Hand-over after the visit to the schools' supplier

They teach programming to pupils aged 10 and up. They want a small, round, two-wheel robot that is programmed as an Arduino and drives on desks and printed floor mats. They expect to take 5,000 a year.

What it must do:
- Follow a dark line, seek a lamp, avoid obstacles, hold a compass heading and obey a 38 kHz infrared remote.
- Turn on the spot inside a 140 mm circle, because the maze lanes are narrow.
- Pass under 50 mm tunnels.
- Drive at 0.35 m/s or more on a level floor, also on part-used cells.
- Cross the 1 mm edge of a mat without losing drive.
- Measure travel at each wheel in steps of 10 mm or finer.
- Weigh no more than 300 g with its cells.
- Run for 90 minutes on one set of cells.

What it must fit:
- AA cells (14.5 by 50.5 mm at most), alkaline or 2,000 mAh NiMH. Pupils change them without tools.
- The schools' 9 V adapters with a 2.5 by 0.7 mm barrel plug. NiMH cells should recharge in the robot within 16 hours.
- Micro USB cables for programming. The socket is handled all day and should survive an 8 kV contact discharge to IEC 61000-4-2.
- Their add-on modules, which use I2C through a ten-way plug of 1.27 mm pitch, and pupils' own parts, held by M3 screws at front and rear.

How it is used: indoors, dry, with some dust and hair on the floor. A hand pushes down with about 20 N when cells go in. Teachers want the electronics in plain view, so that pupils can see what they program.

---

**What a desk and a mat ask for**

The lightest layout I can see weighs about 145 g empty. Four AA cells add up to 115 g, so the robot weighs 260 g, or 2.55 N.

- **Speed:** 0.35 m/s on a 42 mm wheel is 0.35 / (π × 0.042) = 2.7 turns a second, or 160 rpm.
- **Mat edge:** a 21 mm radius wheel on a 1 mm edge has a lever of √(21² − 20²) = 6.4 mm. With all the weight on the tyres, each wheel needs 2.55 × 6.4 / 2 = 8.2 N mm.
- **Hand:** 20 N at one end of a cell, 25 mm off the centre line, puts 20 × (44 + 25) / 88 + 1.3 = 17 N on the nearer wheel. This is the largest load by far.

**A circuit board that is also the chassis**

To turn inside its own outline, the robot is a disc with the axle through its centre. The choice is between a chassis plate with a board above it and a board that carries everything. The plate would add spacers and wiring to every sensor, and it would hide half the electronics. The board alone is strong enough. It is 1.6 mm FR4, and the hand's push bends it most in the middle, between the wheels. Counting only the 57 mm strip between the holder's posts, 20 N at a cell's end gives up to 15.7 × 44 / (57 × 1.6² / 6) = 28 MPa. Even three times that, beside a hole, is far below the 350 MPa or so that FR4 bears in bending.

The board is 122 mm across, with side notches 45 mm long for the wheels. Each tyre runs 2 mm from the notch's inner edge. The routed outline costs no extra piece, and eight 3.2 mm holes near the rim take the pupils' M3 screws.

**Cells above, motors beneath them**

Four cells in series give 4.5 to 6 V, which drives 6 V motors directly. Two cells would need a converter for the motors too. The cells cannot go under the board, because its underside is 14.4 mm above the floor and a cell is 14.5 mm thick. They therefore lie in an open holder above the motors, on two 12 mm standoffs. The holder's top is at 16 + 12 + 15.8 = 43.8 mm.

That stack decides the motor. The common plastic hobby gearmotor is about 22 mm high and would lift the holder's top to 16 + 22 + 15.8 = 54 mm, too high for the tunnel. An N20 gearmotor is 10 mm high. Lying on the board, its shaft sits at 16 + 5 = 21 mm, which is the radius of the 42 mm wheel.

**Torque and speed at the wheel**

The bought motor turns at 260 rpm free at 6 V through 51.45:1. Its 1.25 N mm at stall becomes 1.25 × 51.45 × 0.76 = 49 N mm at the wheel, and I rate it at 12 N mm. The mat edge needs 8.2. At 4.5 V the free speed is 195 rpm, or 0.43 m/s, and a rolling drag of 5 % of the weight takes 1.3 of the 37 N mm stall torque, so about 4 % of that speed.

The hub presses onto the 3 mm D shaft and has no bearing of its own. The tyre's middle stands 4.9 mm outside the gearbox's bush, so the hand's load bends the shaft by 17 × 4.9 = 83 N mm, about 42 MPa; even plain steel yields only above 200 MPa.

**Holding the motor down**

The floor pushes the wheel up, and the motor tries to lever itself off the board. Its bracket reaches 4.3 mm behind the two bracket screws and would tip about that edge, so the screws together carry up to 17 × 22.5 / 4.3 = 89 N, or 89 / (2 × 2.07) = 21 MPa. A moulded ABS hood with two M2 screws and nuts has to take this, which a trial must show. It also stops the motor lengthwise and covers the open gears. Its roof ends 0.55 mm below the holder.

**Measuring travel inside the wheel**

A tongue of the board, 15.6 mm wide, reaches under the gearbox into the wheel and carries a reflective pickup on its underside. Twelve white teeth on the hub pass it, which gives 24 edges a turn and 132 / 24 = 5.5 mm an edge. The tongue's corners clear the teeth by about 1 mm and the hub's barrel by about 0.5 mm. One pickup per wheel cannot tell direction, so the software takes that from the drive command.

**Keeping it upright without lifting the tyres**

The cells' middle is only 1.2 mm behind the axle, so one caster would let the robot tip the other way when it brakes. Fixed skids would be simpler, but they rub and collect hair. I use two casters, each a 12 mm steel ball under four 3 mm balls, 42.3 mm ahead of the axle and 49.5 mm behind it.

Two rigid casters level with the tyres would lift them at every edge, so the balls hang 0.8 mm higher and the robot rocks by about a degree each way. With the front ball on an edge, the chassis rises at the axle by 49.5 / 91.8 = 0.54 of the edge's height. The tyres therefore bear up to 0.8 / 0.54 = 1.5 mm. The rocking moves the foremost line sensor between 6.8 and 8.8 mm above the floor.

**Pieces and how they are made**

At 5,000 robots a year there are 10,000 each of hubs, brackets, caster cups and seats, which suits injection moulding. All need draft.

- **Hub and motor bracket:** ABS, stiff and accurate, with small ribs that crush to take up play.
- **Caster cup and seat:** acetal, which slides well against the balls. The seat passes the load straight to the board.
- **Cell holder:** polypropylene, because its lips bend each time an outer cell goes in.
- **Tyre:** natural rubber, compression moulded and stretched into the hub's channel.
- **Cell springs:** 0.5 mm spring wire, nickelled.

Gearmotors, balls, standoffs, screws, eyelets and all electronic parts are bought.

**Sensors, supply and wires**

Five reflective sensors sit under the nose. Two photodiodes, two infrared emitters and a 38 kHz receiver look forward, and a compass is on the board. The power button switches the supply of both motor drivers. A clamp array just behind the USB socket guards the data lines and the supply pin.

Only three insulated leads exist: two from holder to board, and one under the holder that joins its outer bays. Short tinned wires connect the motors. No wire crosses a moving joint.

**Assembly and service**

The small parts are reflowed first. The line sensors are soldered next, while nothing stands over their pins, and then the other leaded parts. Motors and brackets follow, then the motor wires, casters, standoffs and wheels. Each encoder's trimmer is set with the wheels on. The holder comes last, with two screws and a plug. To reach the trimmers later, the holder must come off.

**Check against the brief**

- Turning circle 140 mm: met, about 125 mm over the USB socket's lip.
- Height 50 mm: met, 43.9 mm over the cells, and about 0.5 mm more when it rocks.
- Mass 300 g: met by estimate, 260 g with the heaviest cells.
- Speed 0.35 m/s: met, about 0.41 m/s at 4.5 V.
- 1 mm edge: met; the tyres bear up to about 1.5 mm.
- Travel steps of 10 mm: met, 5.5 mm.
- 90 minutes: met by estimate on NiMH cells, 4 × 1.2 V × 2 Ah / 2.6 W = 3.7 hours; alkaline cells are to be tested.
- AA cells: met, changed by hand; each bay has 14.7 mm or more across the cell and 53.7 mm for cell and spring.
- Adapter plug, micro USB, ten-way plug, M3 screws: met by a 2.5 by 0.7 mm socket, a micro USB B socket, 2 × 5 pins at 1.27 mm and eight 3.2 mm holes.
- Line, lamp, obstacle, heading and remote: the sensors are fitted; their ranges are to be tested, and so is the compass's error near the motors' magnets and the steel cells.
- Recharge in 16 hours: missed, because the charger cannot be released while it also charges alkaline cells. The time is still to be tested: at 0.2 A the charge takes 10 hours before losses, and the current tapers at the end.
- 8 kV discharge and daily plugging of the USB socket: to be tested.
- 20 N hand: to be tested. Board, shaft and screws are lightly loaded, but the bracket's hood and the holder need a trial. Pressed at a cell's end, the holder can dip 0.55 mm onto the hood.
- Electronics in plain view: partly missed; the holder covers those in the middle of the board. Question to the buyer: is it enough that pupils see these once the two screws are out and the holder is lifted?
- Dust and hair: to be tested, above all in the casters.

A weak spot that stays open: at the foot of a ramp steeper than about 2 degrees the robot stands on its two balls and loses drive. The buyer must say whether there are such ramps; if so, the casters need springs or more lift.

One I do not accept: the charger cannot tell part-used alkaline cells from NiMH ones, and alkaline cells can leak or burst when charged. Before release it must be kept from charging alkaline cells; a warning on the adapter is not enough. It has to be worked out how the charger can tell the cells apart, perhaps by how far their voltage jumps when the current comes on. Trials must then show whether any limit lets worn NiMH cells pass and still stops a single alkaline cell among three NiMH ones. The model does not have this safeguard yet.

design.py (build123d, millimetres) builds the pieces and their assembly, and ends with product, the parts list, where each made piece names the folder of its shop programs. Its other words: bodies: what moves as one, the first standing still; joins: how the copies of a body hold; joints: a tree, each at 0 in the pose drawn; flexible: thin and springy; couples: gears, screws, belts and cables; rolls: how it runs on the floor; cables: drawn only; order: each copy with the way it comes from, and how far; show: about six seconds of the product at work; set: formed after fitting; slack: loose by nature, but captive; along: threaded on before the wire is fixed; yearly: how many are made in a year; spec: the ratings, loads, sizes and flows of such a product; drives: what moves each axis; tools: tool points with their payload; unit: two parts of one bought reducer or screw. Part 1 of 2:

FILE: design.py
"""Round two-wheel teaching robot whose circuit board is its chassis. +y is forward, +x points to the right wheel."""
import math

from build123d import *


UP = Align.CENTER, Align.CENTER, Align.MIN
DOWN = Align.CENTER, Align.CENTER, Align.MAX
SIDES = 1, -1  # right, left
DRAFT = 1
FINE_DRAFT = 0.6

# Chassis board
BOARD_D = 122
BOARD_T = 1.6
BOARD_Z = 14.4  # underside above the floor
DECK = BOARD_Z + BOARD_T
NOTCH_X = 32.5
NOTCH_L = 45
HORN_R = 4  # gives 109 over the notch corners
ROUTER_R = 0.6
TONGUE_W = 15.6  # reaches into the wheel, under the gearbox
TONGUE_X = 40.5
SPARE_D = 3.2
SPARE_HOLES = [(s * x, y) for s in SIDES for x, y in ((28.3, 47.7), (42, 39.3), (43.5, -26), (37.6, -40.2))]
M2_CLEAR = 2.2
M25_D, M25_CLEAR = 2.5, 2.7

# Wheel, 42 x 19
WHEEL_D = 42
WHEEL_W = 19
TRACK = 88
AXLE_Z = WHEEL_D / 2
CROWN_Z, CROWN_R = 6.8, 20.3  # where the crown turns into the shoulder
SHOULDER_R = 18.6
MOUTH_R = 14.7
MOUTH_DEEP = 3
GROOVES = 20
GROOVE_DEEP = 1.3
GROOVE_FALL = 1.4
GROOVE_FLOOR = 0.9
GROOVE_FLARE = 36  # lets the tread's segments draw out
GROOVE_WAVE = 0.9
SEAM_W, SEAM_DEEP = 0.4, 0.15
STRETCH = 0.35  # of the tyre's bore, on the radius
HUB_R = 13
HUB_FACE = 5.7  # outer face, from the wheel's middle
HUB_BACK = -3.8
HUB_DISH = 0.5
HUB_LIP = 1.2
HUB_WEB = 1.5
CHANNEL_R, CHANNEL_W = 12, 5.2
BARREL_R = 10.7
BOSS_R = 3
BOSS_BACK = HUB_BACK + 0.2
HUB_RIBS, HUB_RIB_T, HUB_RIB_H = 6, 1.1, 4.5
HUB_PLAY = 0.05  # on the shaft's diameter
CRUSH, CRUSH_R, CRUSH_L = 0.2, 0.35, 2  # two ribs that the shaft's flat crushes, where the web takes their thrust: bite, round, length
CRUSH_X = 0.6
HUB_EYE_D = 2  # the shaft's end stops round it
TEETH = 12  # for the encoder
TOOTH_W, TOOTH_T, TOOTH_L = 3, 1.6, 4.7
LEAD_IN = 0.3

# Gearmotor, N20 size: 12 x 10 face, 3 mm D shaft; z runs along the shaft from the face
MOTOR_X = 38.5
MOTOR_W, MOTOR_H = 12, 10
GEARBOX_L = 9
MOTOR_L = 24
SHAFT_D, SHAFT_FLAT, SHAFT_L = 3, 2.5, 10
COLLAR_D, COLLAR_H = 3.9, 0.6
FACE_HOLE_D, FACE_HOLES_APART = 1.6, 9
PLATE_T = 0.8
MIDDLE_PLATE = -4.6
POST_D, POST_AT = 1.8, (4.6, -3.6)
STAGES = (15, 32), (14, 33), (13, 35), (10, 38)  # driving and driven teeth, 51.45:1
CENTRES = 3.6  # of every stage
LONG_PIN_WAY, SHORT_PIN_WAY = 30, 175  # from the shaft to the long pin, and from that to the short one
LEVELS = -8.1, -7.1, -5.9, -4.7, -0.9  # the stages lie between these
END_PLAY = 0.1
PIN_D = 0.8
JOURNAL_D = 1.5
RUN = 0.03  # on the diameter
CAN_T = 0.4
CAP_T = 1.2
CAP_BOSS_D, CAP_BOSS_H = 5, 1
TAG_X, TAG_T, TAG_W, TAG_L = 3.5, 0.3, 1.5, 2
ROTOR_SHAFT_D = 1
ROTOR_R, ROTOR_Z, ROTOR_L = 3.7, -18.5, 6
POLE_W, SHOE_T, SLOT_W = 1.2, 0.6, 1.1
COMMUTATOR_D, COMMUTATOR_L = 1.5, 2.7
MAGNET_GAP, MAGNET_W, MAGNET_L = 0.2, 6.8, 9
BUSH_D, BUSH_L = 3, 1.2
CAN_END = CAP_T - MOTOR_L
MOTOR_PAD_X, MOTOR_PAD_Y = 12.7, 4

# Motor bracket
BRACKET_X = 25.8  # its screws, from the centre line
BRACKET_SCREW_Y = 9.1
BRACKET_WALL = 1.3
BRACKET_LIP = 1.3  # in front of the gearbox
BRACKET_PLAY = 0.15
NUT_PLAY = 0.1
ROOF_Z = MOTOR_H + BRACKET_PLAY  # the roof itself never bears on the motor
ROOF_CRUSH = 0.15  # off the tips of four sharp ribs, at 9 N each
ROOF_RIBS = (-3.6, 3, 0.8), (3.5, 5.2, 1.5)  # a pair on the can, and one across the gearbox's inner plate: start, y, length
EAR_W, EAR_H, EAR_BLEND = 8.6, 3.8, 2.5
EAR_FLOOR = 1.5  # under the nut
HOOD_L = EAR_W / 2 + MOTOR_X - BRACKET_X + BRACKET_LIP
M2_AF, M2_NUT_H = 4, 1.6

# Caster; z runs up from the board's underside
CASTER_YS = 42.3, -49.5
BALL_D = 12
BALL_LIFT = 0.8  # the tyres still bear when a ball stands on a 1.4 edge
BALL_Z = BALL_LIFT + BALL_D / 2 - BOARD_Z
BALL_PLAY = 0.15
SMALL_BALL_D = 3
CONTACT_ANGLE = 40  # above the level, from the large ball to a small one and on to its socket
BALL_CENTRES = (BALL_D + SMALL_BALL_D) / 2
CUP_R, CUP_H, CUP_EDGE = 7.9, 11.2, 1.2
CUP_BORE_R, CUP_MOUTH_R = 6.3, 5.45
WINDOW_W, WINDOW_SILL, WINDOW_END = 2.4, 1.7, 6.6
CASTER_SCREW_X = 8
LUG_R, LUG_H, LUG_EDGE = 2.8, 8, 0.7
PILOT_D, PILOT_DEEP = 1.6, 5.5
SEAT_T = 2.3
KEY_W, KEY_R = 4.2, 7.1  # the seat's arms, which lie on shoulders in the cup
SEAT_PLAY = 0.2  # on the diameter; the board shuts the seat in
POCKET_PLAY = 0.1  # round the small balls
POCKET_R = SMALL_BALL_D / 2 + POCKET_PLAY

# Cell holder for four AA cells (IEC LR6: 14.5 x 50.5 at most); z runs up from its underside
HOLDER_Y = -1.2
HOLDER_W, HOLDER_L, HOLDER_H = 58.4, 64, 15.8
END_T, SIDE_T, FLOOR_T, DIVIDER_T = 1.8, 0.9, 1.4, 0.9
END_R, END_EDGE = 5, 0.8
CELL_D = 14.5
BAY = 15.6  # leaves 14.7 between the dividers
BAYS = [(1.5 - k) * BAY for k in range(4)]  # front to rear
CELL_Z = FLOOR_T + CELL_D / 2
INSIDE_X = HOLDER_W / 2 - END_T
INSIDE_Y = HOLDER_L / 2 - SIDE_T
LIP_R = INSIDE_Y - BAYS[0]
LIP_Z, LIP_ANGLE = 9.6, 32  # where the lips begin to curl, and how far: a 14.5 cell bends them 0.6, at 22 MPa
LIP_TIP_Y = BAYS[0] + LIP_R * math.cos(math.radians(LIP_ANGLE))
LIP_CORNER, NOTCH_CORNER = 2, 1
FINGER_W, FINGER_Z = 12, 7  # the notch between the lips
SLIT_W, SLIT_Z = 2, 5  # the round-ended slits that let the lips spring
DIVIDER_LOW, DIVIDER_HIGH, DIVIDER_KNEE, KNEE_R = 7.3, 14.3, 17, 3
LINK_SLITS = (1, BAY, 10.8), (-1, 0, 5.2)  # end, divider and floor of the slit that a link wire drops into
END_WINDOW_W, END_WINDOW_H, END_WINDOW_Z = 3.7, 8.2, 6.9  # astride those dividers
RECESS_D, RECESS_DEEP = 7, 0.8
PANEL_L, PANEL_W, PANEL_DEEP, NUB_L, NUB_W = 18, 4.6, 0.15, 2, 1.6  # the cell's outline in each bay's floor
POLE_MARK_X, POLE_MARK_D, BAR_L, BAR_W = 12.8, 3.2, 2, 0.5  # plus and minus at its ends
EJECTOR_X, EJECTOR_D = 18.4, 4.6  # the ejectors' marks in the middle bays
WIRE_SLOT_L, WIRE_SLOT_W = 5.6, 1.8
STANDOFF_YS = HOLDER_Y + 28.5, HOLDER_Y - 28.5
STANDOFF_H, STANDOFF_AF, STUD_L = 12, 5, 6
STANDOFF_TAPPED = 5
HOLDER_Z = DECK + STANDOFF_H
SCREW_HEAD_D, SCREW_HEAD_H, SCREW_PROUD = 4.7, 1.5, 0.3

# Contacts; z runs from the end wall into the bay
SPRING_WIRE = 0.5  # 0.66 N/mm: 4 to 5 N on a cell
COILS = (4.2, 0.7), (4.2, 0.7), (4, 2.9), (3.7, 2.9), (3.45, 2.9), (3.2, 2.9), (2.95, 2.9), (2.7, 2.9), (2.6, 0.7), (2.6, 0.7)  # radius and pitch of each half turn
EYE_R, EYE_ANGLE = 1.65, 270
LINK_LEAN = math.degrees(math.asin((COILS[0][0] - EYE_R) / BAY))
EYELET_D, EYELET_BORE, EYELET_ROLL_D, EYELET_HEAD_H = 2.6, 1.8, 4.4, 0.6
EYELET_HOLE = 2.7
PLUS_HEAD_D, SPRING_HEAD_D = 5.6, 4.4
SOLDER_TAG_D, SOLDER_TAG_W, SOLDER_TAG_L, SOLDER_TAG_EYE = 5.6, 2.4, 6, 1.2
SOLDER_TAG_LEAN = 45
SOLDER_TAG_END = SOLDER_TAG_L * math.sin(math.radians(SOLDER_TAG_LEAN))
PLUS_ENDS = (-1, BAYS[0]), (1, BAYS[1]), (-1, BAYS[2]), (1, BAYS[3])
LINK_ENDS = (1, BAYS[0]), (-1, BAYS[1])
SPRING_ENDS = (1, BAYS[2]), (-1, BAYS[3])
TAG_ENDS = (-1, BAYS[0] - SOLDER_TAG_END), (1, BAYS[3] + SOLDER_TAG_END)

# Wires
WIRE_D = 1.2
WIRE_BEND = 3.7
WIRE_X = INSIDE_X - SPRING_WIRE - WIRE_D / 2  # where they rise in the bays
WIRE_Z = HOLDER_Z - 0.8  # where they run under the holder
WIRE_DIP = 1.5  # the black lead passes under the red one

# Leaded parts: where they stand (x, y, turn), and their pins from pin 1 on, seen from the part's own top; each looks along its own +y
LEAD_D, LEAD_HOLE, LEAD_OUT = 0.5, 0.8, 1
RING = 0.3  # of a pad round its hole
LEAD_PAD, SOLDER_H = LEAD_HOLE + 2 * RING, 0.9
PITCH = 2.54
PAIR = (-PITCH / 2, 0), (PITCH / 2, 0)
LINE_SENSORS = (-33.7, 44, 0), (-17, 53, 0), (0, 55.8, 0), (17, 53, 0), (33.7, 44, 0)
LINE_W, LINE_L, LINE_H = 4.9, 6.4, 6.5
LINE_STEP, LINE_STEP_DEEP = 1.7, 0.2
LINE_PINS = [(s * t * PITCH / 2, s * 1.4) for s in SIDES for t in SIDES]  # RPR-220, round the part: anode, cathode, collector, emitter
PICKUPS = [(s * 37.5, 4.5, 0) for s in SIDES]
PICKUP_W, PICKUP_L, PICKUP_H = 2.7, 3.4, 1.5
PICKUP_FEET = [(x, y) for y in (0.9, -0.9) for x in (-1.8, 1.8)]  # ITR8307: cathode, anode, collector, emitter
EMITTERS = [(s * 9.1, 49.4, -s * 25) for s in SIDES]
SHROUD_W, SHROUD_L, SHROUD_H, SHROUD_BACK, EMITTER_Z, EMITTER_D = 5.8, 6.3, 6, 0.9, 3.6, 3
RECEIVER = 0, 51.2, 0
RECEIVER_W, RECEIVER_L, RECEIVER_H, RECEIVER_LIFT = 5.6, 2.9, 5.5, 1.2
RECEIVER_PINS = (PITCH, 0), (0, 0), (-PITCH, 0)  # TSOP382xx: output, ground, supply
LIGHT_SENSORS = [(s * 22.3, 44.2, 0) for s in SIDES]
LENS_D, LENS_L, LENS_FLANGE_D, LENS_BACK = 5, 8.3, 5.8, 0.6
BUTTONS = [(s * 45.5, -32.3, 0) for s in SIDES]  # power, reset
BUTTON_W, BUTTON_BODY_H, BUTTON_CAP_W, BUTTON_H, BUTTON_TRAVEL = 6, 3.2, 5, 5, 0.3
BUTTON_FEET = (-3.3, 0), (3.3, 0)
CAPACITORS = [(x, y, 0) for x, y in ((-13.4, -30.1), (-6.4, -30.1), (6.4, -30.1), (6.4, -24.4), (17.6, -12.5), (24.3, -16.7))]
CAPACITOR_D, CAPACITOR_H = 5, 11
BUZZER = 25, 26, 0
BUZZER_D, BUZZER_H = 9, 5.5
BUZZER_PINS = (-2, 0), (2, 0)
HEADER = 0, -37.9, 0
HEADER_W, HEADER_L, HEADER_H, HEADER_WALL = 12.7, 5.1, 5.4, 0.8
HEADER_FEET = [((k - 2) * PITCH / 2, y) for k in range(5) for y in (-2.6, 2.6)]
SOCKET = 18.6, -37.4, 0
SOCKET_W, SOCKET_L, SOCKET_H, SOCKET_WALL, SOCKET_FLOOR, PLUG_TOP = 5.9, 4.5, 6, 0.5, 1.5, 7.8  # JST PH, two ways
SOCKET_PINS = (-1, 0), (1, 0)
JACK_R, JACK_TURN = 53.3, 205.6
JACK_W, JACK_L, JACK_H, JACK_BACK, JACK_AXIS = 7.4, 8.6, 5, 1.3, (-1, 2.6)
JACK_PINS = (-3.9, 0), (0, 0), (3.9, 0)
JACK_PAD, JACK_PEG, JACK_PEG_HOLE = 2.4, (0, 4.7), 1.2
USB_R, USB_TURN = 59.3, 58.3
USB_W, USB_H, USB_T, USB_BACK, USB_FRONT = 7.4, 2.35, 0.25, 3, 2.4  # micro USB B: the mouth is 6.9 x 1.85
USB_LEGS = (-2.8, 0), (2.8, 0)
USB_FEET = [((2 - k) * 0.65, -3.4) for k in range(5)]
WIDE_HOLE = 1
ISP = 36, 26.2, 0
ISP_PINS = [(x, y) for x in (PITCH, 0, -PITCH) for y in (PITCH / 2, -PITCH / 2)]
MOTOR_PADS = [(s * MOTOR_PAD_X, 0, 0) for s in SIDES]
MOTOR_PINS = (0, MOTOR_PAD_Y), (0, -MOTOR_PAD_Y)
MOTOR_PAD_W, MOTOR_PAD_L = 2, 3
MOTOR_WIRE_D = 2 * (MOTOR_PAD_Y - TAG_X) - TAG_T


def polar(r, angle):
    return r * math.cos(math.radians(angle)), r * math.sin(math.radians(angle))


def on_deck(x, y, turn=0):
    return Location((x, y, DECK), turn)


def beneath(x, y, turn=0):
    return Location((x, y, BOARD_Z), turn) * Rot(0, 180, 0)


def spots(places, pins, stand=on_deck):
    """Where the pins of parts that stand at these places, on the board or turned over beneath it, meet the board."""
    return [tuple((stand(*place) * Pos(*pin)).position)[:2] for place in places for pin in pins]


JACK = *polar(JACK_R, JACK_TURN + 90), JACK_TURN
USB = *polar(USB_R, USB_TURN + 90), USB_TURN
LONG_PIN = Vector(polar(CENTRES, LONG_PIN_WAY))
SHORT_PIN = LONG_PIN + polar(CENTRES, SHORT_PIN_WAY)
SMALL_BALL_AT = Vector(0, BALL_Z) + polar(BALL_CENTRES, CONTACT_ANGLE)  # radius and height
POCKET_AT = SMALL_BALL_AT - polar(POCKET_PLAY, CONTACT_ANGLE)  # so that a small ball bears straight opposite the large one, and cannot wedge
BRACKET_SCREWS = [(s * BRACKET_X, t * BRACKET_SCREW_Y) for s in SIDES for t in SIDES]
CASTER_SCREWS = [(s * CASTER_SCREW_X, y) for y in CASTER_YS for s in SIDES]
STANDOFFS = [(0, y) for y in STANDOFF_YS]
LEAD_SPOTS = spots(EMITTERS + LIGHT_SENSORS + CAPACITORS, PAIR) + spots([RECEIVER], RECEIVER_PINS) + spots([BUZZER], BUZZER_PINS) + spots([SOCKET], SOCKET_PINS)


def make_chassis_board():
    with BuildPart() as board:
        with BuildSketch() as outline:
            Circle(BOARD_D / 2)
            with Locations(*[(s * (NOTCH_X + BOARD_D / 2), 0) for s in SIDES]):
                Rectangle(BOARD_D, NOTCH_L, mode=Mode.SUBTRACT)
            fillet([v for v in outline.vertices() if abs(v.X) > TONGUE_X and abs(v.Y) > TONGUE_W], HORN_R)
            Rectangle(2 * TONGUE_X, TONGUE_W)
            fillet([v for v in outline.vertices() if abs(v.X) < TONGUE_X + 1], ROUTER_R)
        extrude(amount=BOARD_T)
        holes = (
            (SPARE_D, SPARE_HOLES),
            (M2_CLEAR, BRACKET_SCREWS + CASTER_SCREWS),
            (M25_CLEAR, STANDOFFS),
            (JACK_PEG_HOLE, spots([JACK], [JACK_PEG])),
            (WIDE_HOLE, spots([JACK], JACK_PINS) + spots([USB], USB_LEGS) + spots([ISP], ISP_PINS) + spots(MOTOR_PADS, MOTOR_PINS)),
            (LEAD_HOLE, spots(LINE_SENSORS, LINE_PINS, beneath) + LEAD_SPOTS),
        )
        for d, places in holes:
            with Locations(*places):
                Hole(d / 2)
    return board.part


def make_tyre():
    half, bore, seat = WHEEL_W / 2, CHANNEL_R - STRETCH, HUB_R + 0.1
    with BuildPart(mode=Mode.PRIVATE) as groove:  # a wave across the tread, whose floor falls toward the shoulders
        for k in range(-4, 5):
            z = k * (half + 1) / 4
            floor = WHEEL_D / 2 - GROOVE_DEEP - GROOVE_FALL * (z / half) ** 2
            with BuildSketch(Plane((floor, GROOVE_WAVE * math.sin(k * math.pi / 4), z), x_dir=(0, -1, 0), z_dir=(0, 0, 1))):
                rise = 2 * GROOVE_DEEP
                mouth = GROOVE_FLOOR / 2 + rise * math.tan(math.radians(GROOVE_FLARE))
                Polygon((-GROOVE_FLOOR / 2, 0), (GROOVE_FLOOR / 2, 0), (mouth, rise), (-mouth, rise), align=None)
        loft()
    with BuildPart() as tyre:
        with BuildSketch(Plane.XZ):
            with BuildLine():
                Polyline((bore, 0), (bore, CHANNEL_W / 2), (seat, CHANNEL_W / 2), (seat, half - MOUTH_DEEP), (MOUTH_R - 0.2, half - MOUTH_DEEP), (MOUTH_R, half), (SHOULDER_R, half))
                crown = TangentArc((WHEEL_D / 2, 0), (CROWN_R, CROWN_Z), tangent=(0, 1))
                TangentArc(crown @ 1, (SHOULDER_R, half), tangent=crown % 1)
                mirror(about=Plane.XZ)
            make_face()
            with Locations((WHEEL_D / 2, 0)):  # the seam round the crown
                Rectangle(2 * SEAM_DEEP, SEAM_W, mode=Mode.SUBTRACT)
        revolve(axis=Axis.Z)
        with PolarLocations(0, GROOVES):
            add(groove.part, mode=Mode.SUBTRACT)
    return tyre.part


def make_hub():
    web, dish, channel = HUB_FACE - HUB_DISH - HUB_WEB, HUB_FACE - HUB_DISH, CHANNEL_W / 2
    lean, flat, stop = math.tan(math.radians(DRAFT)), SHAFT_FLAT - SHAFT_D / 2, MOTOR_X + SHAFT_L - TRACK / 2
    with BuildPart() as hub:
        with BuildSketch(Plane.XZ) as section:
            Polygon(
                (0, BOSS_BACK), (BOSS_R - lean * (web - BOSS_BACK), BOSS_BACK), (BOSS_R, web), (BARREL_R - lean * (web - HUB_BACK), web), (BARREL_R, HUB_BACK),
                (HUB_R - LEAD_IN / 3, HUB_BACK), (HUB_R, -channel), (CHANNEL_R, -channel), (CHANNEL_R, channel), (HUB_R, channel),
                (HUB_R - LEAD_IN / 3, HUB_FACE - LEAD_IN), (HUB_R - LEAD_IN, HUB_FACE), (HUB_R - HUB_LIP, HUB_FACE), (HUB_R - HUB_LIP - HUB_DISH, dish),
                (BOSS_R + HUB_DISH, dish), (BOSS_R, HUB_FACE), (0, HUB_FACE), align=None,
            )
            fillet([v for v in section.vertices() if math.isclose(v.Y, web)], HUB_WEB / 3)
        revolve(axis=Axis.Z)
        with BuildSketch(Plane.XY.offset(web)):  # ribs
            with PolarLocations((BOSS_R + BARREL_R) / 2, HUB_RIBS):
                Rectangle(BARREL_R - BOSS_R + 1, HUB_RIB_T)
        extrude(amount=-HUB_RIB_H, taper=FINE_DRAFT)
        with BuildSketch(Plane.XY.offset(HUB_BACK)):  # encoder teeth
            with PolarLocations(HUB_R - TOOTH_T / 2 - 0.2, TEETH):
                Rectangle(TOOTH_T, TOOTH_W)
        extrude(amount=-TOOTH_L, taper=DRAFT)
        with BuildSketch(Plane.XY.offset(BOSS_BACK)):  # 3 mm D shaft
            Circle((SHAFT_D + HUB_PLAY) / 2)
            with Locations((0, flat + HUB_PLAY / 2)):
                Rectangle(SHAFT_D, SHAFT_D, align=(Align.CENTER, Align.MIN), mode=Mode.SUBTRACT)
        extrude(amount=stop - BOSS_BACK, mode=Mode.SUBTRACT)
        chamfer([e for e in hub.edges().filter_by_position(Axis.Z, BOSS_BACK, BOSS_BACK) if (e @ 0.5).length < math.hypot(SHAFT_D / 2, BOSS_BACK)], LEAD_IN)
        with Locations(*[(s * CRUSH_X, flat + CRUSH_R - CRUSH, stop) for s in SIDES]):  # crush ribs
            Cylinder(CRUSH_R, CRUSH_L, align=DOWN)
            with Locations((0, 0, -CRUSH_L)):
                Cone(CRUSH_R / 3, CRUSH_R, 2 * LEAD_IN, align=DOWN)
        with Locations((0, 0, HUB_FACE)):
            Hole(HUB_EYE_D / 2, HUB_FACE - stop)
    return hub.part


def make_motor_bracket():
    """Stands on the board; x runs outward from its two screws."""
    face, back = MOTOR_X - BRACKET_X, -EAR_W / 2
    inner, outer, high = MOTOR_W / 2 + BRACKET_PLAY, MOTOR_W / 2 + BRACKET_PLAY + BRACKET_WALL, ROOF_Z + BRACKET_WALL
    lean = math.tan(math.radians(FINE_DRAFT))
    with BuildPart() as bracket:
        with BuildSketch():  # ears
            SlotCenterToCenter(2 * BRACKET_SCREW_Y, EAR_W, rotation=90)
        extrude(amount=EAR_H + EAR_BLEND, taper=DRAFT)
        with BuildSketch(Plane.YZ):
            with Locations(*[(s * (outer - 0.2 + EAR_W), EAR_H + EAR_W) for s in SIDES]):
                RectangleRounded(2 * EAR_W, 2 * EAR_W, EAR_BLEND)
        extrude(amount=EAR_W, both=True, mode=Mode.SUBTRACT)
        with BuildSketch():  # hood
            with Locations((back, 0)):
                Rectangle(HOOD_L, 2 * outer, align=(Align.MIN, Align.CENTER))
        extrude(amount=high, taper=FINE_DRAFT)
        fillet(bracket.edges().filter_by(Axis.X).group_by(Axis.Z)[-1], BRACKET_WALL)
        with BuildSketch():  # gearbox pocket: its ends stop the motor both ways
            with Locations((face - GEARBOX_L / 2, 0)):
                Rectangle(GEARBOX_L + 2 * BRACKET_PLAY, 2 * inner)
        extrude(amount=ROOF_Z, taper=FINE_DRAFT, mode=Mode.SUBTRACT)
        for r, start, length in ((inner - BRACKET_PLAY / 2, back - 1, face - back), (COLLAR_D / 2 + LEAD_IN, face - 1, 2 + BRACKET_LIP)):  # can and collar
            with BuildSketch(Plane.YZ.offset(start)):
                with Locations((0, MOTOR_H / 2)):
                    Circle(r)
                    Rectangle(2 * MOTOR_W, 2 * ROOF_Z - MOTOR_H, mode=Mode.INTERSECT)
                Trapezoid(2 * r + lean * MOTOR_H, MOTOR_H / 2, 90 - FINE_DRAFT, align=(Align.CENTER, Align.MIN))
            extrude(amount=length, mode=Mode.SUBTRACT)
        for start, y, length in ROOF_RIBS:  # crush ribs
            with BuildSketch(Plane.YZ.offset(start)):
                with Locations(*[(s * y, ROOF_Z) for s in SIDES]):
                    RegularPolygon(ROOF_Z - MOTOR_H + ROOF_CRUSH, 3, rotation=-90)
            extrude(amount=length)
        with BuildSketch(Plane.XY.offset(EAR_FLOOR)):  # ISO 4032 M2 nuts
            with GridLocations(0, 2 * BRACKET_SCREW_Y, 1, 2):
                RegularPolygon((M2_AF + NUT_PLAY) / 2, 6, major_radius=False)
        extrude(amount=high, taper=-FINE_DRAFT, mode=Mode.SUBTRACT)
        with GridLocations(0, 2 * BRACKET_SCREW_Y, 1, 2):
            Hole(M2_CLEAR / 2)
    return bracket.part


def cross(width, r):
    with BuildSketch(mode=Mode.PRIVATE) as arms:
        with PolarLocations(0, 2, angular_range=180):
            Rectangle(3 * r, width)
        Circle(r, mode=Mode.INTERSECT)
    return arms.sketch


def make_caster_cup():
    lean, socket = math.tan(math.radians(DRAFT)), BALL_D / 2 + BALL_PLAY
    with BuildPart() as cup:
        with BuildSketch():  # screw lugs
            SlotCenterToCenter(2 * CASTER_SCREW_X, 2 * LUG_R)
        extrude(amount=-LUG_H, taper=DRAFT)
        fillet(cup.edges().group_by(Axis.Z)[0], LUG_EDGE)
        with BuildSketch():
            Circle(CUP_R)
        extrude(amount=-CUP_H, taper=DRAFT)
        fillet(cup.edges().sort_by(Axis.Z)[0], CUP_EDGE)
        with BuildSketch(Plane.XZ):  # socket; its lip keeps the ball in
            with BuildLine():
                lip = CUP_MOUTH_R, BALL_Z - math.sqrt(socket**2 - CUP_MOUTH_R**2)
                Polyline(lip, (CUP_MOUTH_R, -CUP_H), (0, -CUP_H), (0, 0), (CUP_BORE_R + LEAD_IN, 0), (CUP_BORE_R, -LEAD_IN), (CUP_BORE_R, -SEAT_T), (socket, BALL_Z))
                RadiusArc((socket, BALL_Z), lip, socket)
            make_face()
        revolve(axis=Axis.Z, mode=Mode.SUBTRACT)
        with BuildSketch():  # windows, open to the board, where the seat closes them
            with PolarLocations(CUP_BORE_R, 4, 45):
                Rectangle(2 * WINDOW_W, WINDOW_W + lean * WINDOW_END)
        extrude(amount=-WINDOW_END, taper=FINE_DRAFT, mode=Mode.SUBTRACT)
        with BuildSketch():  # room for the seat's arms
            add(cross(KEY_W, KEY_R), rotation=45)
        extrude(amount=-SEAT_T, taper=DRAFT, mode=Mode.SUBTRACT)
        with PolarLocations(POCKET_AT.X, 4, 45), Locations((0, 0, POCKET_AT.Y)):  # pockets, whose round floors keep the small balls up in their sockets
            Sphere(POCKET_R, mode=Mode.SUBTRACT)
            Cone(POCKET_R, POCKET_R - lean * POCKET_AT.Y, -POCKET_AT.Y, align=UP, mode=Mode.SUBTRACT)
        with GridLocations(2 * CASTER_SCREW_X, 0, 2, 1):
            Hole(PILOT_D / 2, PILOT_DEEP)
    return cup.part


def make_caster_seat():
    # Closes the cup, and passes the load from the small balls to the board
    with BuildPart() as seat:
        with BuildSketch():  # tongues, which form the windows' sills
            add(cross(WINDOW_W - SEAT_PLAY / 2, CUP_R - SEAT_PLAY / 2))
        extrude(amount=-SEAT_T, taper=DRAFT)
        chamfer(seat.edges().group_by(Axis.Z)[0].sort_by(lambda edge: (edge @ 0.5).length)[-4:], SEAT_T - WINDOW_SILL)
        with BuildSketch():
            Circle(CUP_BORE_R - SEAT_PLAY / 2)
            add(cross(KEY_W - SEAT_PLAY, KEY_R - SEAT_PLAY / 2))
        extrude(amount=-SEAT_T, taper=DRAFT)
        with Locations((0, 0, BALL_Z)):  # clear of the large ball
            Sphere(CUP_BORE_R, mode=Mode.SUBTRACT)
        with PolarLocations(POCKET_AT.X, 4), Locations((0, 0, POCKET_AT.Y)):  # sockets for the small balls
            Sphere(POCKET_R, mode=Mode.SUBTRACT)
    return seat.part


def side_wall_section():
    """Across the holder's front wall: drafted below the notch's floor, and curled over the cell."""
    lean, centre = math.tan(math.radians(FINE_DRAFT)), Vector(BAYS[0], LIP_Z)
    with BuildSketch(mode=Mode.PRIVATE) as section:
        with BuildLine():
            inner = CenterArc(centre, LIP_R, 0, LIP_ANGLE)
            outer = CenterArc(centre, LIP_R + SIDE_T, 0, LIP_ANGLE)
            Line(inner @ 1, outer @ 1)
            Polyline(inner @ 0, (INSIDE_Y - lean * LIP_Z, 0), (HOLDER_L / 2 - lean * FINGER_Z, 0), (HOLDER_L / 2, FINGER_Z), outer @ 0)
        make_face()
    return section.sketch


def lip_cores():
    """The steel that rises through the floor to form the underside of each lip."""
    lean = math.tan(math.radians(FINE_DRAFT))
    with BuildPart(mode=Mode.PRIVATE) as cores:
        with BuildSketch(Plane.YZ.offset(FINGER_W / 2)):
            with BuildLine():
                lip = CenterArc((BAYS[0], LIP_Z), LIP_R, 0, LIP_ANGLE)
                Polyline(lip @ 1, (LIP_TIP_Y - 0.3, 0), (INSIDE_Y + lean * LIP_Z, 0), lip @ 0)
            make_face()
        extrude(amount=INSIDE_X - SLIT_W - FINGER_W / 2)
        mirror(about=Plane.YZ)
        mirror(about=Plane.XZ)
    return cores.part


def make_cell_holder():
    lean = math.tan(math.radians(FINE_DRAFT))
    with BuildPart(mode=Mode.PRIVATE) as side:
        with BuildSketch(Plane.YZ):
            add(side_wall_section())
        extrude(amount=INSIDE_X + END_T / 4, both=True)
        with BuildSketch(Plane.XZ) as lips:  # finger notch, and the slits that let the lips spring
            top = LIP_Z + (LIP_R + SIDE_T) * math.sin(math.radians(LIP_ANGLE)) + 0.1
            wide, end, root = lean * (top - FINGER_Z), INSIDE_X - SLIT_W, SLIT_Z + SLIT_W / 2
            half = [(FINGER_W / 2, FINGER_Z), (FINGER_W / 2 + wide, top), (end - wide, top), (end, root), (HOLDER_W, root), (HOLDER_W, -1)]
            Polygon(*[(-x, z) for x, z in half], *half[::-1], align=None)
            fillet(lips.vertices().group_by(Axis.Y)[-1], LIP_CORNER)
            fillet([v for v in lips.vertices() if math.isclose(v.Y, FINGER_Z)], NOTCH_CORNER)
            with Locations(*[(s * (end + SLIT_W / 2), root) for s in SIDES]):
                Circle(SLIT_W / 2, mode=Mode.SUBTRACT)
        extrude(amount=HOLDER_L, both=True, mode=Mode.INTERSECT)
    with BuildPart(mode=Mode.PRIVATE) as end_wall:
        with BuildSketch(Plane.YZ.offset(HOLDER_W / 2)) as plate:
            half = [(HOLDER_L / 2 - lean * FINGER_Z, 0), (HOLDER_L / 2, FINGER_Z), (HOLDER_L / 2 - lean * (HOLDER_H - FINGER_Z), HOLDER_H)]
            Polygon(*half, *[(-y, z) for y, z in half[::-1]], align=None)
            fillet(plate.vertices().group_by(Axis.Y)[-1], END_R)
        extrude(amount=-2 * END_T)
        chamfer(end_wall.faces().sort_by(Axis.X)[-1].edges(), END_EDGE / 2)
        split(bisect_by=Plane((INSIDE_X, 0, CELL_Z), z_dir=(1, 0, -lean)))
    with BuildPart(mode=Mode.PRIVATE) as divider:
        with BuildSketch(Plane.YZ):
            Trapezoid(DIVIDER_T + lean * DIVIDER_HIGH, DIVIDER_HIGH, 90 - FINE_DRAFT, align=(Align.CENTER, Align.MIN))
        extrude(amount=INSIDE_X + END_T / 4, both=True)
        with BuildSketch(Plane.XZ) as dip:
            Polygon((-INSIDE_X, DIVIDER_HIGH), (-DIVIDER_KNEE, DIVIDER_LOW), (DIVIDER_KNEE, DIVIDER_LOW), (INSIDE_X, DIVIDER_HIGH), align=None)
            fillet(dip.vertices().group_by(Axis.Y)[0], KNEE_R)
        extrude(amount=DIVIDER_T, both=True, mode=Mode.SUBTRACT)
    with BuildPart() as holder:
        Box(HOLDER_W - END_T, HOLDER_L - SIDE_T, FLOOR_T, align=UP)
        with PolarLocations(0, 2):
            add(side.part)
            add(end_wall.part)
        with GridLocations(0, BAY, 1, 3):
            add(divider.part)
        add(lip_cores(), mode=Mode.SUBTRACT)  # slots under the lips
        for end, y, z in LINK_SLITS:
            wall = INSIDE_X + lean * (z - CELL_Z)
            with BuildSketch(Plane.XZ.offset(-y)):
                Polygon(*[(end * x, h) for x, h in ((wall - 1, z), (wall, z), (wall + lean * HOLDER_H, z + HOLDER_H), (wall - 1 - lean * HOLDER_H, z + HOLDER_H))][::end], align=None)
            extrude(amount=DIVIDER_T, both=True, mode=Mode.SUBTRACT)
            with Locations((end * HOLDER_W / 2, y, END_WINDOW_Z)):  # a window, with the divider's end as its mullion
                Box(2 * RECESS_DEEP, END_WINDOW_W, END_WINDOW_H, mode=Mode.SUBTRACT)
                light = (END_WINDOW_W - DIVIDER_T) / 2 - 0.1
                with GridLocations(0, END_WINDOW_W - light, 1, 2):
                    Box(2 * END_T + 0.2, light, END_WINDOW_H, mode=Mode.SUBTRACT)
        for end, y in PLUS_ENDS + SPRING_ENDS:  # eyelet holes
            with Locations(Plane((end * HOLDER_W / 2, y, CELL_Z), z_dir=(end, 0, 0))):
                CounterBoreHole(EYELET_HOLE / 2, RECESS_D / 2, RECESS_DEEP, END_T + 0.1)
        with BuildSketch(Plane.XY.offset(FLOOR_T)):
            for end, y in PLUS_ENDS:
                with Locations((-end * NUB_L / 2, y)):
                    Rectangle(PANEL_L, PANEL_W)
                with Locations((end * PANEL_L / 2, y)):
                    Rectangle(NUB_L, NUB_W)
                with Locations(*[(s * POLE_MARK_X, y) for s in SIDES]):
                    Circle(POLE_MARK_D / 2)
                    Rectangle(BAR_W, BAR_L, mode=Mode.SUBTRACT)
                with Locations((end * POLE_MARK_X, y)):
                    Rectangle(BAR_L, BAR_W, mode=Mode.SUBTRACT)
            with GridLocations(2 * EJECTOR_X, BAY, 2, 2):
                Circle(EJECTOR_D / 2)
        extrude(amount=-PANEL_DEEP, mode=Mode.SUBTRACT)
        with BuildSketch():  # the wires come up through the floor
            with Locations(*[(end * (INSIDE_X - 0.3 - WIRE_SLOT_L / 2), y) for end, y in TAG_ENDS + SPRING_ENDS]):
                SlotOverall(WIRE_SLOT_L, WIRE_SLOT_W)
        extrude(amount=FLOOR_T, mode=Mode.SUBTRACT)
        with Locations(*[(0, y - HOLDER_Y, FLOOR_T) for y in STANDOFF_YS]):  # ISO 7046 M2.5
            CounterSinkHole(M25_CLEAR / 2, M25_D / 2 + SCREW_HEAD_H - SCREW_PROUD, FLOOR_T, 90)
    return holder.part


def coiled(lead_in, way):
    """Spring wire that runs along lead_in, meets the base coil at the angle way, and winds up the cone."""
    with BuildPart(mode=Mode.PRIVATE) as spring:
        with BuildLine() as path:
            add(lead_in)
            start = Vector(polar(COILS[0][0], way))
            for k, (r, pitch) in enumerate(COILS):
                half_turn = Location(start - polar(r, way + 180 * k), way + 180 * k) * Edge.make_helix(pitch, pitch / 2, r)
                add(half_turn)
                start = half_turn @ 1
        with BuildSketch(Plane(path.wire() @ 0, z_dir=path.wire() % 0)):
            Circle(SPRING_WIRE / 2)
        sweep(path=path.wire())
    return spring.part


def make_link_spring():
    """One bay's minus spring, whose tail ends in an eye under the next bay's plus contact."""
    way = -90 - LINK_LEAN
    with BuildLine() as tail:
        eye = CenterArc((-BAY, 0), EYE_R, way - EYE_ANGLE, EYE_ANGLE)
        Line(eye @ 1, polar(COILS[0][0], way))
    return coiled(tail.edges(), way)


def make_end_spring():
    """A minus spring with an eye in its base, for an eyelet."""
    with BuildLine() as spiral:
        CenterArc((0, 0), EYE_R, 180 - EYE_ANGLE, EYE_ANGLE)
        CenterArc(((COILS[0][0] - EYE_R) / 2, 0), (COILS[0][0] + EYE_R) / 2, 180, 180)
    return coiled(spiral.edges(), 0)


def make_solder_tag():
    with BuildPart() as tag:
        with BuildSketch() as outline:
            Circle(SOLDER_TAG_D / 2)
            with Locations((SOLDER_TAG_L / 2, 0)):
                SlotCenterToCenter(SOLDER_TAG_L, SOLDER_TAG_W)
            fillet([v for v in outline.vertices() if 0 < v.X < SOLDER_TAG_D / 2 and abs(v.Y) > 0.1], SPRING_WIRE)
            Circle(EYELET_HOLE / 2, mode=Mode.SUBTRACT)
            with Locations((SOLDER_TAG_L, 0)):
                Circle(SOLDER_TAG_EYE / 2, mode=Mode.SUBTRACT)
        extrude(amount=SPRING_WIRE)
    return tag.part


def eyelet(head_d):
    """As set: the head lies on the wire or tag, the tail is rolled over in the wall's recess."""
    tail = RECESS_DEEP - END_T
    with BuildPart() as part:
        with BuildSketch(Plane.XZ) as section:
            head = SPRING_WIRE + EYELET_HEAD_H
            Polygon(
                (EYELET_BORE / 2, tail - EYELET_HEAD_H), (EYELET_ROLL_D / 2, tail - EYELET_HEAD_H), (EYELET_ROLL_D / 2, tail), (EYELET_D / 2, tail),
                (EYELET_D / 2, SPRING_WIRE), (head_d / 2, SPRING_WIRE), (head_d / 2, head), (EYELET_BORE / 2, head), align=None,
            )
            fillet(section.vertices().group_by(Axis.Y)[0] + section.vertices().group_by(Axis.Y)[-1], EYELET_HEAD_H - 0.1)
        revolve(axis=Axis.Z)
    return part.part


def make_plus_contact():
    return eyelet(PLUS_HEAD_D)


def make_spring_eyelet():
    return eyelet(SPRING_HEAD_D)


# The bought gearmotor, part by part


def can_section(less=0):
    with BuildSketch(mode=Mode.PRIVATE) as section:
        Circle(MOTOR_W / 2 - less)
        Rectangle(2 * MOTOR_W, MOTOR_H - 2 * less, mode=Mode.INTERSECT)
    return section.sketch


def gear_section(stage, driven, way):
    # The driving or driven gear of a stage whose driven gear lies toward way, with straight flanks
    teeth, module = STAGES[stage][driven], 2 * CENTRES / sum(STAGES[stage])
    first, flank = way + driven * (180 + 180 / teeth), ((-1.25, 0.26), (0, 0.22), (1, 0.08))
    tooth = [(rise, -half) for rise, half in flank] + [(rise, half) for rise, half in flank[::-1]]
    with BuildSketch(mode=Mode.PRIVATE) as section:
        Polygon(*[polar(module * (teeth / 2 + rise), first + (k + part) * 360 / teeth) for k in range(teeth) for rise, part in tooth], align=None)
    return section.sketch


def compound_gear(stage, from_way, to_way, foot):
    """The wheel of one stage under the pinion of the next, on a hub that stands at foot."""
    with BuildPart() as gear:
        with BuildSketch(Plane.XY.offset(LEVELS[stage] + END_PLAY / 2)):
            add(gear_section(stage, 1, from_way))
        extrude(amount=LEVELS[stage + 1] - LEVELS[stage] - END_PLAY)
        with BuildSketch(Plane.XY.offset(LEVELS[stage + 1] - END_PLAY / 2)):
            add(gear_section(stage + 1, 0, to_way))
        extrude(amount=LEVELS[stage + 2] - LEVELS[stage + 1])
        with Locations((0, 0, foot)):
            Cylinder(JOURNAL_D / 2, LEVELS[stage + 1] - END_PLAY - foot, align=UP)
        Hole((PIN_D + RUN) / 2)
    return gear.part


def make_first_gear():
    return compound_gear(0, LONG_PIN_WAY, SHORT_PIN_WAY, LEVELS[0])


def make_second_gear():
    return compound_gear(1, SHORT_PIN_WAY, SHORT_PIN_WAY + 180, LEVELS[0])


def make_third_gear():
    return compound_gear(2, SHORT_PIN_WAY + 180, LONG_PIN_WAY + 180, LEVELS[2] + END_PLAY / 2)


def make_output_shaft():
    wheel = MIDDLE_PLATE + PLATE_T + END_PLAY
    with BuildPart() as shaft:
        with Locations((0, 0, wheel)):
            Cylinder(SHAFT_D / 2, SHAFT_L - wheel, align=UP)
            Cylinder(JOURNAL_D / 2, PLATE_T + END_PLAY, align=DOWN)
        chamfer(shaft.edges().sort_by(Axis.Z)[-1], LEAD_IN)
        with BuildSketch(Plane.XY.offset(wheel)):
            add(gear_section(3, 1, LONG_PIN_WAY + 180))
        extrude(amount=LEVELS[4] - wheel)
        with Locations((0, SHAFT_FLAT - SHAFT_D / 2, COLLAR_H + END_PLAY)):
            Box(SHAFT_D, SHAFT_D, SHAFT_L, align=(Align.CENTER, Align.MIN, Align.MIN), mode=Mode.SUBTRACT)
    return shaft.part


def make_gearbox_frame():
    holes = {
        -PLATE_T: [((0, 0), COLLAR_D), (LONG_PIN, PIN_D), *[((s * FACE_HOLES_APART / 2, 0), FACE_HOLE_D) for s in SIDES]],
        MIDDLE_PLATE: [((0, 0), JOURNAL_D + RUN), (LONG_PIN, 2.5 * PIN_D), (SHORT_PIN, PIN_D)],
        -GEARBOX_L: [((0, 0), BUSH_D), (LONG_PIN, PIN_D), (SHORT_PIN, PIN_D)],
    }
    with BuildPart() as frame:
        for z, bores in holes.items():
            with BuildSketch(Plane.XY.offset(z)):
                RectangleRounded(MOTOR_W, MOTOR_H, 0.5)
                for at, d in bores:
                    with Locations(at):
                        Circle(d / 2, mode=Mode.SUBTRACT)
            extrude(amount=PLATE_T)
        with Locations(*[(s * POST_AT[0], s * POST_AT[1]) for s in SIDES]):
            Cylinder(POST_D / 2, GEARBOX_L, align=DOWN)
    return frame.part


def make_gear_pins():
    with BuildPart() as pins:
        for at, length in ((LONG_PIN, GEARBOX_L), (SHORT_PIN, GEARBOX_L + MIDDLE_PLATE + PLATE_T)):
            with Locations(at + (0, 0, -GEARBOX_L)):
                Cylinder(PIN_D / 2, length, align=UP)
    return pins.part


def make_output_bush():
    with BuildPart() as bush:
        with Locations((0, 0, COLLAR_H)):
            Cylinder(COLLAR_D / 2, COLLAR_H + PLATE_T, align=DOWN)
            Hole((SHAFT_D + RUN) / 2)
    return bush.part


def make_motor_can():
    with BuildPart() as can:
        with BuildSketch(Plane.XY.offset(CAN_END)):
            add(can_section())
        extrude(amount=-GEARBOX_L - CAN_END)
        with BuildSketch(Plane.XY.offset(CAN_END)):
            add(can_section(CAN_T))
        extrude(amount=-GEARBOX_L - CAN_END - CAN_T, mode=Mode.SUBTRACT)
        Hole(BUSH_D / 2)
    return can.part


def make_motor_magnet():
    with BuildPart() as magnet:
        with BuildSketch(Plane.XY.offset(ROTOR_Z + (ROTOR_L - MAGNET_L) / 2)):
            Circle(MOTOR_W / 2 - CAN_T)
            Circle(ROTOR_R + MAGNET_GAP, mode=Mode.SUBTRACT)
            Rectangle(MOTOR_W, MAGNET_W, align=(Align.MIN, Align.CENTER), mode=Mode.INTERSECT)
        extrude(amount=MAGNET_L)
    return magnet.part


def make_motor_end_cap():
    with BuildPart() as cap:
        with BuildSketch(Plane.XY.offset(-MOTOR_L)):
            add(can_section())
        extrude(amount=CAP_T)
        with BuildSketch(Plane.XY.offset(CAN_END)):  # spigot in the can
            add(can_section(CAN_T))
            add(can_section(2.5 * CAN_T), mode=Mode.SUBTRACT)
        extrude(amount=CAP_T)
        with Locations((0, 0, -MOTOR_L)):
            Cylinder(CAP_BOSS_D / 2, CAP_BOSS_H, align=DOWN)
            with GridLocations(2 * TAG_X, 0, 2, 1):
                Box(TAG_T, TAG_W, CAP_T, align=UP, mode=Mode.SUBTRACT)
        with Locations((0, 0, CAN_END)):
            Hole(BUSH_D / 2, BUSH_L + LEAD_IN)
    return cap.part


def make_motor_brush():
    """A solder tag, and the leaf that lies on the commutator."""
    top = CAN_END + COMMUTATOR_L - 0.8
    with BuildPart() as brush:
        with Locations((TAG_X, 0, top)):
            Box(TAG_T, TAG_W, top + MOTOR_L + TAG_L, align=DOWN)
        with Locations((TAG_X + TAG_T / 2, COMMUTATOR_D / 2 - 0.02, top)):
            Box(TAG_X + 0.8, 0.1, 1, align=(Align.MAX, Align.MIN, Align.MAX))
    return brush.part


def make_rotor_bush():
    with BuildPart() as bush:
        Cylinder(BUSH_D / 2, BUSH_L, align=DOWN)
        Hole((ROTOR_SHAFT_D + RUN) / 2)
    return bush.part


def make_motor_rotor():
    with BuildPart() as rotor:
        with BuildSketch(Plane.XY.offset(ROTOR_Z)):  # three-pole laminations
            Circle(ROTOR_R)
            Circle(ROTOR_R - SHOE_T, mode=Mode.SUBTRACT)
            with PolarLocations(ROTOR_R, 3, 60):
                Rectangle(ROTOR_R, SLOT_W, mode=Mode.SUBTRACT)
            with PolarLocations((ROTOR_R - SHOE_T / 2) / 2, 3):
                Rectangle(ROTOR_R - SHOE_T / 2, POLE_W)
        extrude(amount=ROTOR_L)
        with Locations((0, 0, LEVELS[1])):
            Cylinder(ROTOR_SHAFT_D / 2, LEVELS[1] - CAN_END + BUSH_L, align=DOWN)
        with Locations((0, 0, ROTOR_Z + ROTOR_L)):  # thrust sleeve
            Cylinder(COMMUTATOR_D / 2, -GEARBOX_L - BUSH_L - END_PLAY - ROTOR_Z - ROTOR_L, align=UP)
    return rotor.part

def make_motor_winding():
    """Three coils and the commutator."""
    with BuildPart() as winding:
        for turn in (0, 120, 240):
            with BuildSketch(Plane((*polar(POLE_W, turn), ROTOR_Z + ROTOR_L / 2), x_dir=(0, 0, 1), z_dir=(*polar(1, turn), 0))):
                RectangleRounded(ROTOR_L + 2 * POLE_W, 2.6 * POLE_W, POLE_W)
                Rectangle(ROTOR_L, POLE_W, mode=Mode.SUBTRACT)
            extrude(amount=POLE_W + 0.2)
        with Locations((0, 0, CAN_END + END_PLAY)):
            Cylinder(COMMUTATOR_D / 2, COMMUTATOR_L, align=UP)
        with Locations((0, 0, CAN_END + END_PLAY + COMMUTATOR_L)):
            Cylinder(COMMUTATOR_D, SHOE_T, align=UP)  # risers
            Hole(ROTOR_SHAFT_D / 2)
    return winding.part


def make_motor_pinion():
    with BuildPart() as pinion:
        with BuildSketch(Plane.XY.offset(LEVELS[0])):
            add(gear_section(0, 0, LONG_PIN_WAY))
            Circle(ROTOR_SHAFT_D / 2, mode=Mode.SUBTRACT)
        extrude(amount=LEVELS[1] - LEVELS[0] - END_PLAY / 2)
    return pinion.part


# Bought parts on the board; each stands on z = 0, and its leads point down through the board


def leads(pins, top=0, back=0):
    """Leads that rise to top, and there turn forward by back."""
    with BuildPart() as part:
        with Locations(*[(x, y, top) for x, y in pins]):
            Cylinder(LEAD_D / 2, top + BOARD_T + LEAD_OUT, align=DOWN)
            if back:
                Box(LEAD_D + 0.1, LEAD_D + 0.1, LEAD_D + 0.1)
                with Locations((0, back / 2, 0)):
                    Box(LEAD_D, back, LEAD_D)
    return part.part


def solder(*kinds):
    """The cones of solder round leads, standing on z = 0. Each kind is (places, pad's diameter, lead's diameter)."""
    with BuildPart() as cones:
        for places, pad, lead in kinds:
            with Locations(*places):
                Cone(pad / 2, lead / 2 + 0.1, SOLDER_H, align=UP)
                Hole(lead / 2)
    return cones.part


def make_upper_solder():
    return solder((spots(LINE_SENSORS, LINE_PINS, beneath), LEAD_PAD, LEAD_D))


def make_lower_solder():
    return mirror(solder((LEAD_SPOTS, LEAD_PAD, LEAD_D), (spots([JACK], JACK_PINS), JACK_PAD, LEAD_D), (spots(MOTOR_PADS, MOTOR_PINS), MOTOR_PAD_W, MOTOR_WIRE_D)), Plane.XY)


def make_line_sensor():
    with BuildPart() as sensor:
        Box(LINE_W, LINE_L, LINE_H, align=UP)
        chamfer(sensor.edges().filter_by(Axis.Z).group_by(Axis.Y)[0].sort_by(Axis.X)[-1], 0.6)  # marks the emitter's pin
        with Locations(*[(-LINE_W / 2, s * LINE_L / 2, LINE_H) for s in SIDES]):
            Box(2 * LINE_STEP, 2 * LINE_STEP, 2 * LINE_STEP_DEEP, mode=Mode.SUBTRACT)
        with Locations(*[(0, y, LINE_H) for _, y in LINE_PINS[::2]]):
            Hole(1.1, 1.4)
        with Locations(*[(0, y, LINE_H - 1.4) for _, y in LINE_PINS[::2]]):
            Sphere(0.9)
    return sensor.part


def make_line_sensor_leads():
    return leads(LINE_PINS)


def make_encoder_pickup():
    with BuildPart() as pickup:
        Box(PICKUP_W, PICKUP_L, PICKUP_H, align=UP)
        with Locations(*[(0, y, PICKUP_H) for _, y in PICKUP_FEET[::2]]):
            Box(1.8, 1.1, 0.3, mode=Mode.SUBTRACT)
    return pickup.part


def make_encoder_pickup_feet():
    with BuildPart() as feet:
        with Locations(*PICKUP_FEET):
            Box(2 * PICKUP_FEET[1][0] - PICKUP_W, LEAD_D, 0.3, align=UP)
    return feet.part


def make_emitter_shroud():
    with BuildPart() as shroud:
        with Locations((0, SHROUD_L / 2 - SHROUD_BACK)):
            Box(SHROUD_W, SHROUD_L, SHROUD_H, align=UP)
        with Locations(*[(x, -SHROUD_BACK / 2) for x, _ in PAIR]):  # grooves for the leads
            Box(1.4, 2 * SHROUD_BACK, SHROUD_H, align=UP, mode=Mode.SUBTRACT)
        with Locations(Plane((0, SHROUD_L - SHROUD_BACK, EMITTER_Z), z_dir=(0, 1, 0))):
            Hole(EMITTER_D / 2 + 0.2, SHROUD_L - 2 * SHROUD_BACK)
    return shroud.part


def lens(d, length, back, z, flange_d):
    """A leaded lamp's body, lying along y."""
    with BuildPart() as part:
        with Locations(Plane((0, back, z), z_dir=(0, 1, 0))):
            Cylinder(d / 2, length, align=UP)
            fillet(part.edges().sort_by(Axis.Y)[-1], d / 2 - 0.05)
            Cylinder(flange_d / 2, 1, align=UP)
    return part.part


def make_emitter():
    return lens(EMITTER_D, SHROUD_L - 2 * SHROUD_BACK, SHROUD_BACK, EMITTER_Z, EMITTER_D + 0.4)


def make_emitter_leads():
    return leads(PAIR, EMITTER_Z, SHROUD_BACK / 2)


def make_light_sensor():
    return lens(LENS_D, LENS_L, LENS_BACK, LENS_FLANGE_D / 2, LENS_FLANGE_D)


def make_light_sensor_leads():
    return leads(PAIR, LENS_FLANGE_D / 2, LENS_BACK)


def make_receiver():
    with BuildPart() as receiver:
        with Locations((0, RECEIVER_L / 2 - 0.4, RECEIVER_LIFT)):
            Box(RECEIVER_W, RECEIVER_L, RECEIVER_H, align=UP)
        with Locations((0, RECEIVER_L - 0.8, RECEIVER_LIFT + RECEIVER_H / 2)):  # lens
            Sphere(2.2, rotation=(90, 0, 0))
    return receiver.part


def make_receiver_leads():
    return leads(RECEIVER_PINS, RECEIVER_LIFT)


def make_button_body():
    with BuildPart() as body:
        Box(BUTTON_W, BUTTON_W, BUTTON_BODY_H, align=UP)
        chamfer(body.edges().filter_by(Axis.Z), 0.7)
        with Locations((0, 0, BUTTON_BODY_H - 1 - BUTTON_TRAVEL)):
            Box(BUTTON_CAP_W - 1, BUTTON_CAP_W - 1, BUTTON_H, align=UP, mode=Mode.SUBTRACT)
    return body.part


def make_button_cap():
    with BuildPart() as cap:
        with BuildSketch(Plane.XY.offset(BUTTON_H)):
            RectangleRounded(BUTTON_CAP_W, BUTTON_CAP_W, 1)
        extrude(amount=BUTTON_BODY_H + BUTTON_TRAVEL - BUTTON_H)
        fillet(cap.edges().group_by(Axis.Z)[-1], 0.3)
        with Locations((0, 0, BUTTON_BODY_H - 1)):
            Box(BUTTON_CAP_W - 1.1, BUTTON_CAP_W - 1.1, 1 + BUTTON_TRAVEL, align=UP)
    return cap.part


def make_button_feet():
    with BuildPart() as feet:
        with Locations(*BUTTON_FEET):
            Box(2 * BUTTON_FEET[1][0] - BUTTON_W, 1.6, 0.8, align=UP)
    return feet.part


def make_capacitor():
    with BuildPart() as capacitor:
        Cylinder(CAPACITOR_D / 2, CAPACITOR_H, align=UP)
        fillet(capacitor.edges().filter_by(GeomType.CIRCLE), 0.4)
        with Locations((0, 0, 1.8)):
            Torus(CAPACITOR_D / 2 + 0.3, 0.6, mode=Mode.SUBTRACT)
    return capacitor.part


def make_capacitor_leads():
    return leads(PAIR)


def make_buzzer():
    with BuildPart() as buzzer:
        Cylinder(BUZZER_D / 2, BUZZER_H, align=UP)
        chamfer(buzzer.edges().sort_by(Axis.Z)[-1], 0.3)
        with Locations((0, 0, BUZZER_H)):
            Hole(0.9, 1.5)
        add(make_buzzer_leads(), mode=Mode.SUBTRACT)
    return buzzer.part


def make_buzzer_leads():
    return leads(BUZZER_PINS, BUZZER_H / 2)


def make_header_shroud():
    with BuildPart() as shroud:
        Box(HEADER_W, HEADER_L, HEADER_H, align=UP)
        with Locations((0, 0, 2 * HEADER_WALL)):
            Box(HEADER_W - 2 * HEADER_WALL, HEADER_L - 2 * HEADER_WALL, HEADER_H, align=UP, mode=Mode.SUBTRACT)
            with Locations((0, -HEADER_L / 2)):  # key
                Box(2.4, HEADER_L / 2, HEADER_H, align=UP, mode=Mode.SUBTRACT)
        Box(2.5 * PITCH, HEADER_L, 0.4, align=UP, mode=Mode.SUBTRACT)
        with GridLocations(PITCH / 2, PITCH / 2, 5, 2):
            Box(0.4, 0.4, HEADER_H, align=UP, mode=Mode.SUBTRACT)
    return shroud.part


def make_header_pins():
    with BuildPart() as pins:
        with GridLocations(PITCH / 2, PITCH / 2, 5, 2):
            Box(0.4, 0.4, HEADER_H - 0.6, align=UP)
        with Locations(*[(x, math.copysign(2.3, y)) for x, y in HEADER_FEET]):
            Box(0.4, 3.2, 0.4, align=UP)
    return pins.part


def make_battery_socket():
    with BuildPart() as socket:
        Box(SOCKET_W, SOCKET_L, SOCKET_H, align=UP)
        with Locations((0, 0, SOCKET_FLOOR)):
            Box(SOCKET_W - 2 * SOCKET_WALL, SOCKET_L - 2 * SOCKET_WALL, SOCKET_H, align=UP, mode=Mode.SUBTRACT)
            with Locations((0, SOCKET_L / 2)):  # key
                Box(2, 2, SOCKET_H, align=UP, mode=Mode.SUBTRACT)
        with Locations((0, 0, SOCKET_H)):
            Box(SOCKET_W, 1, 4, mode=Mode.SUBTRACT)
        with Locations(*SOCKET_PINS):
            Hole(LEAD_D / 2)
    return socket.part


def make_battery_socket_pins():
    return leads(SOCKET_PINS, SOCKET_H - 1)


def make_battery_plug():
    with BuildPart() as plug:
        with Locations((0, 0, SOCKET_FLOOR)):
            Box(SOCKET_W - 2 * SOCKET_WALL + 0.04, SOCKET_L - 2 * SOCKET_WALL + 0.04, PLUG_TOP - SOCKET_FLOOR, align=UP)
            with Locations((0, SOCKET_L / 2 - SOCKET_WALL)):  # key
                Box(1.8, 2 * SOCKET_WALL, PLUG_TOP - SOCKET_FLOOR, align=UP)
        with Locations((0, 0, PLUG_TOP)):  # grip
            Box(SOCKET_W - 0.1, SOCKET_L - 2 * SOCKET_WALL + 0.04, 0.8, align=DOWN)
        with Locations(*[(x, y, PLUG_TOP) for x, y in SOCKET_PINS]):
            CounterBoreHole(LEAD_D / 2, 0.7, 2)
    return plug.part


def make_jack_contacts():
    with BuildPart() as contacts:
        add(leads(JACK_PINS))
        with Locations(*JACK_PINS[::2]):
            Box(2 * JACK_PINS[2][0] - JACK_W, 1.4, 1, align=UP)
        with Locations((JACK_AXIS[0], -JACK_BACK, JACK_H)):  # the centre pin's strap, and the pin
            Box(3.2, 1.2, 0.3, align=(Align.CENTER, Align.MIN, Align.MAX))
            Box(1.2, 3.8, 0.3, align=(Align.CENTER, Align.MIN, Align.MAX))
        with Locations(Plane((JACK_AXIS[0], 0, JACK_AXIS[1]), z_dir=(0, 1, 0))):
            Cylinder(0.35, JACK_L - JACK_BACK - 1, align=UP)
    return contacts.part


def make_charge_jack():
    with BuildPart() as jack:
        with Locations((0, JACK_L / 2 - JACK_BACK)):
            Box(JACK_W, JACK_L, JACK_H, align=UP)
        with Locations(JACK_PEG):
            Cylinder(JACK_PEG_HOLE / 2 - 0.1, 1, align=DOWN)
        with Locations(Plane((JACK_AXIS[0], JACK_L - JACK_BACK, JACK_AXIS[1]), z_dir=(0, 1, 0))):  # 2.5 x 0.7 barrel plug
            Hole(1.4, JACK_L - 2 * JACK_BACK)
        add(make_jack_contacts(), mode=Mode.SUBTRACT)
    return jack.part


def usb_section(less):
    with BuildSketch(mode=Mode.PRIVATE) as section:
        with Locations((0, USB_H / 2)):
            Rectangle(USB_W - 2 * less, USB_H - 2 * less)
        chamfer(section.vertices().group_by(Axis.Y)[0], 0.7)
        fillet(section.vertices().group_by(Axis.Y)[-1], 0.5 - less)
    return section.sketch
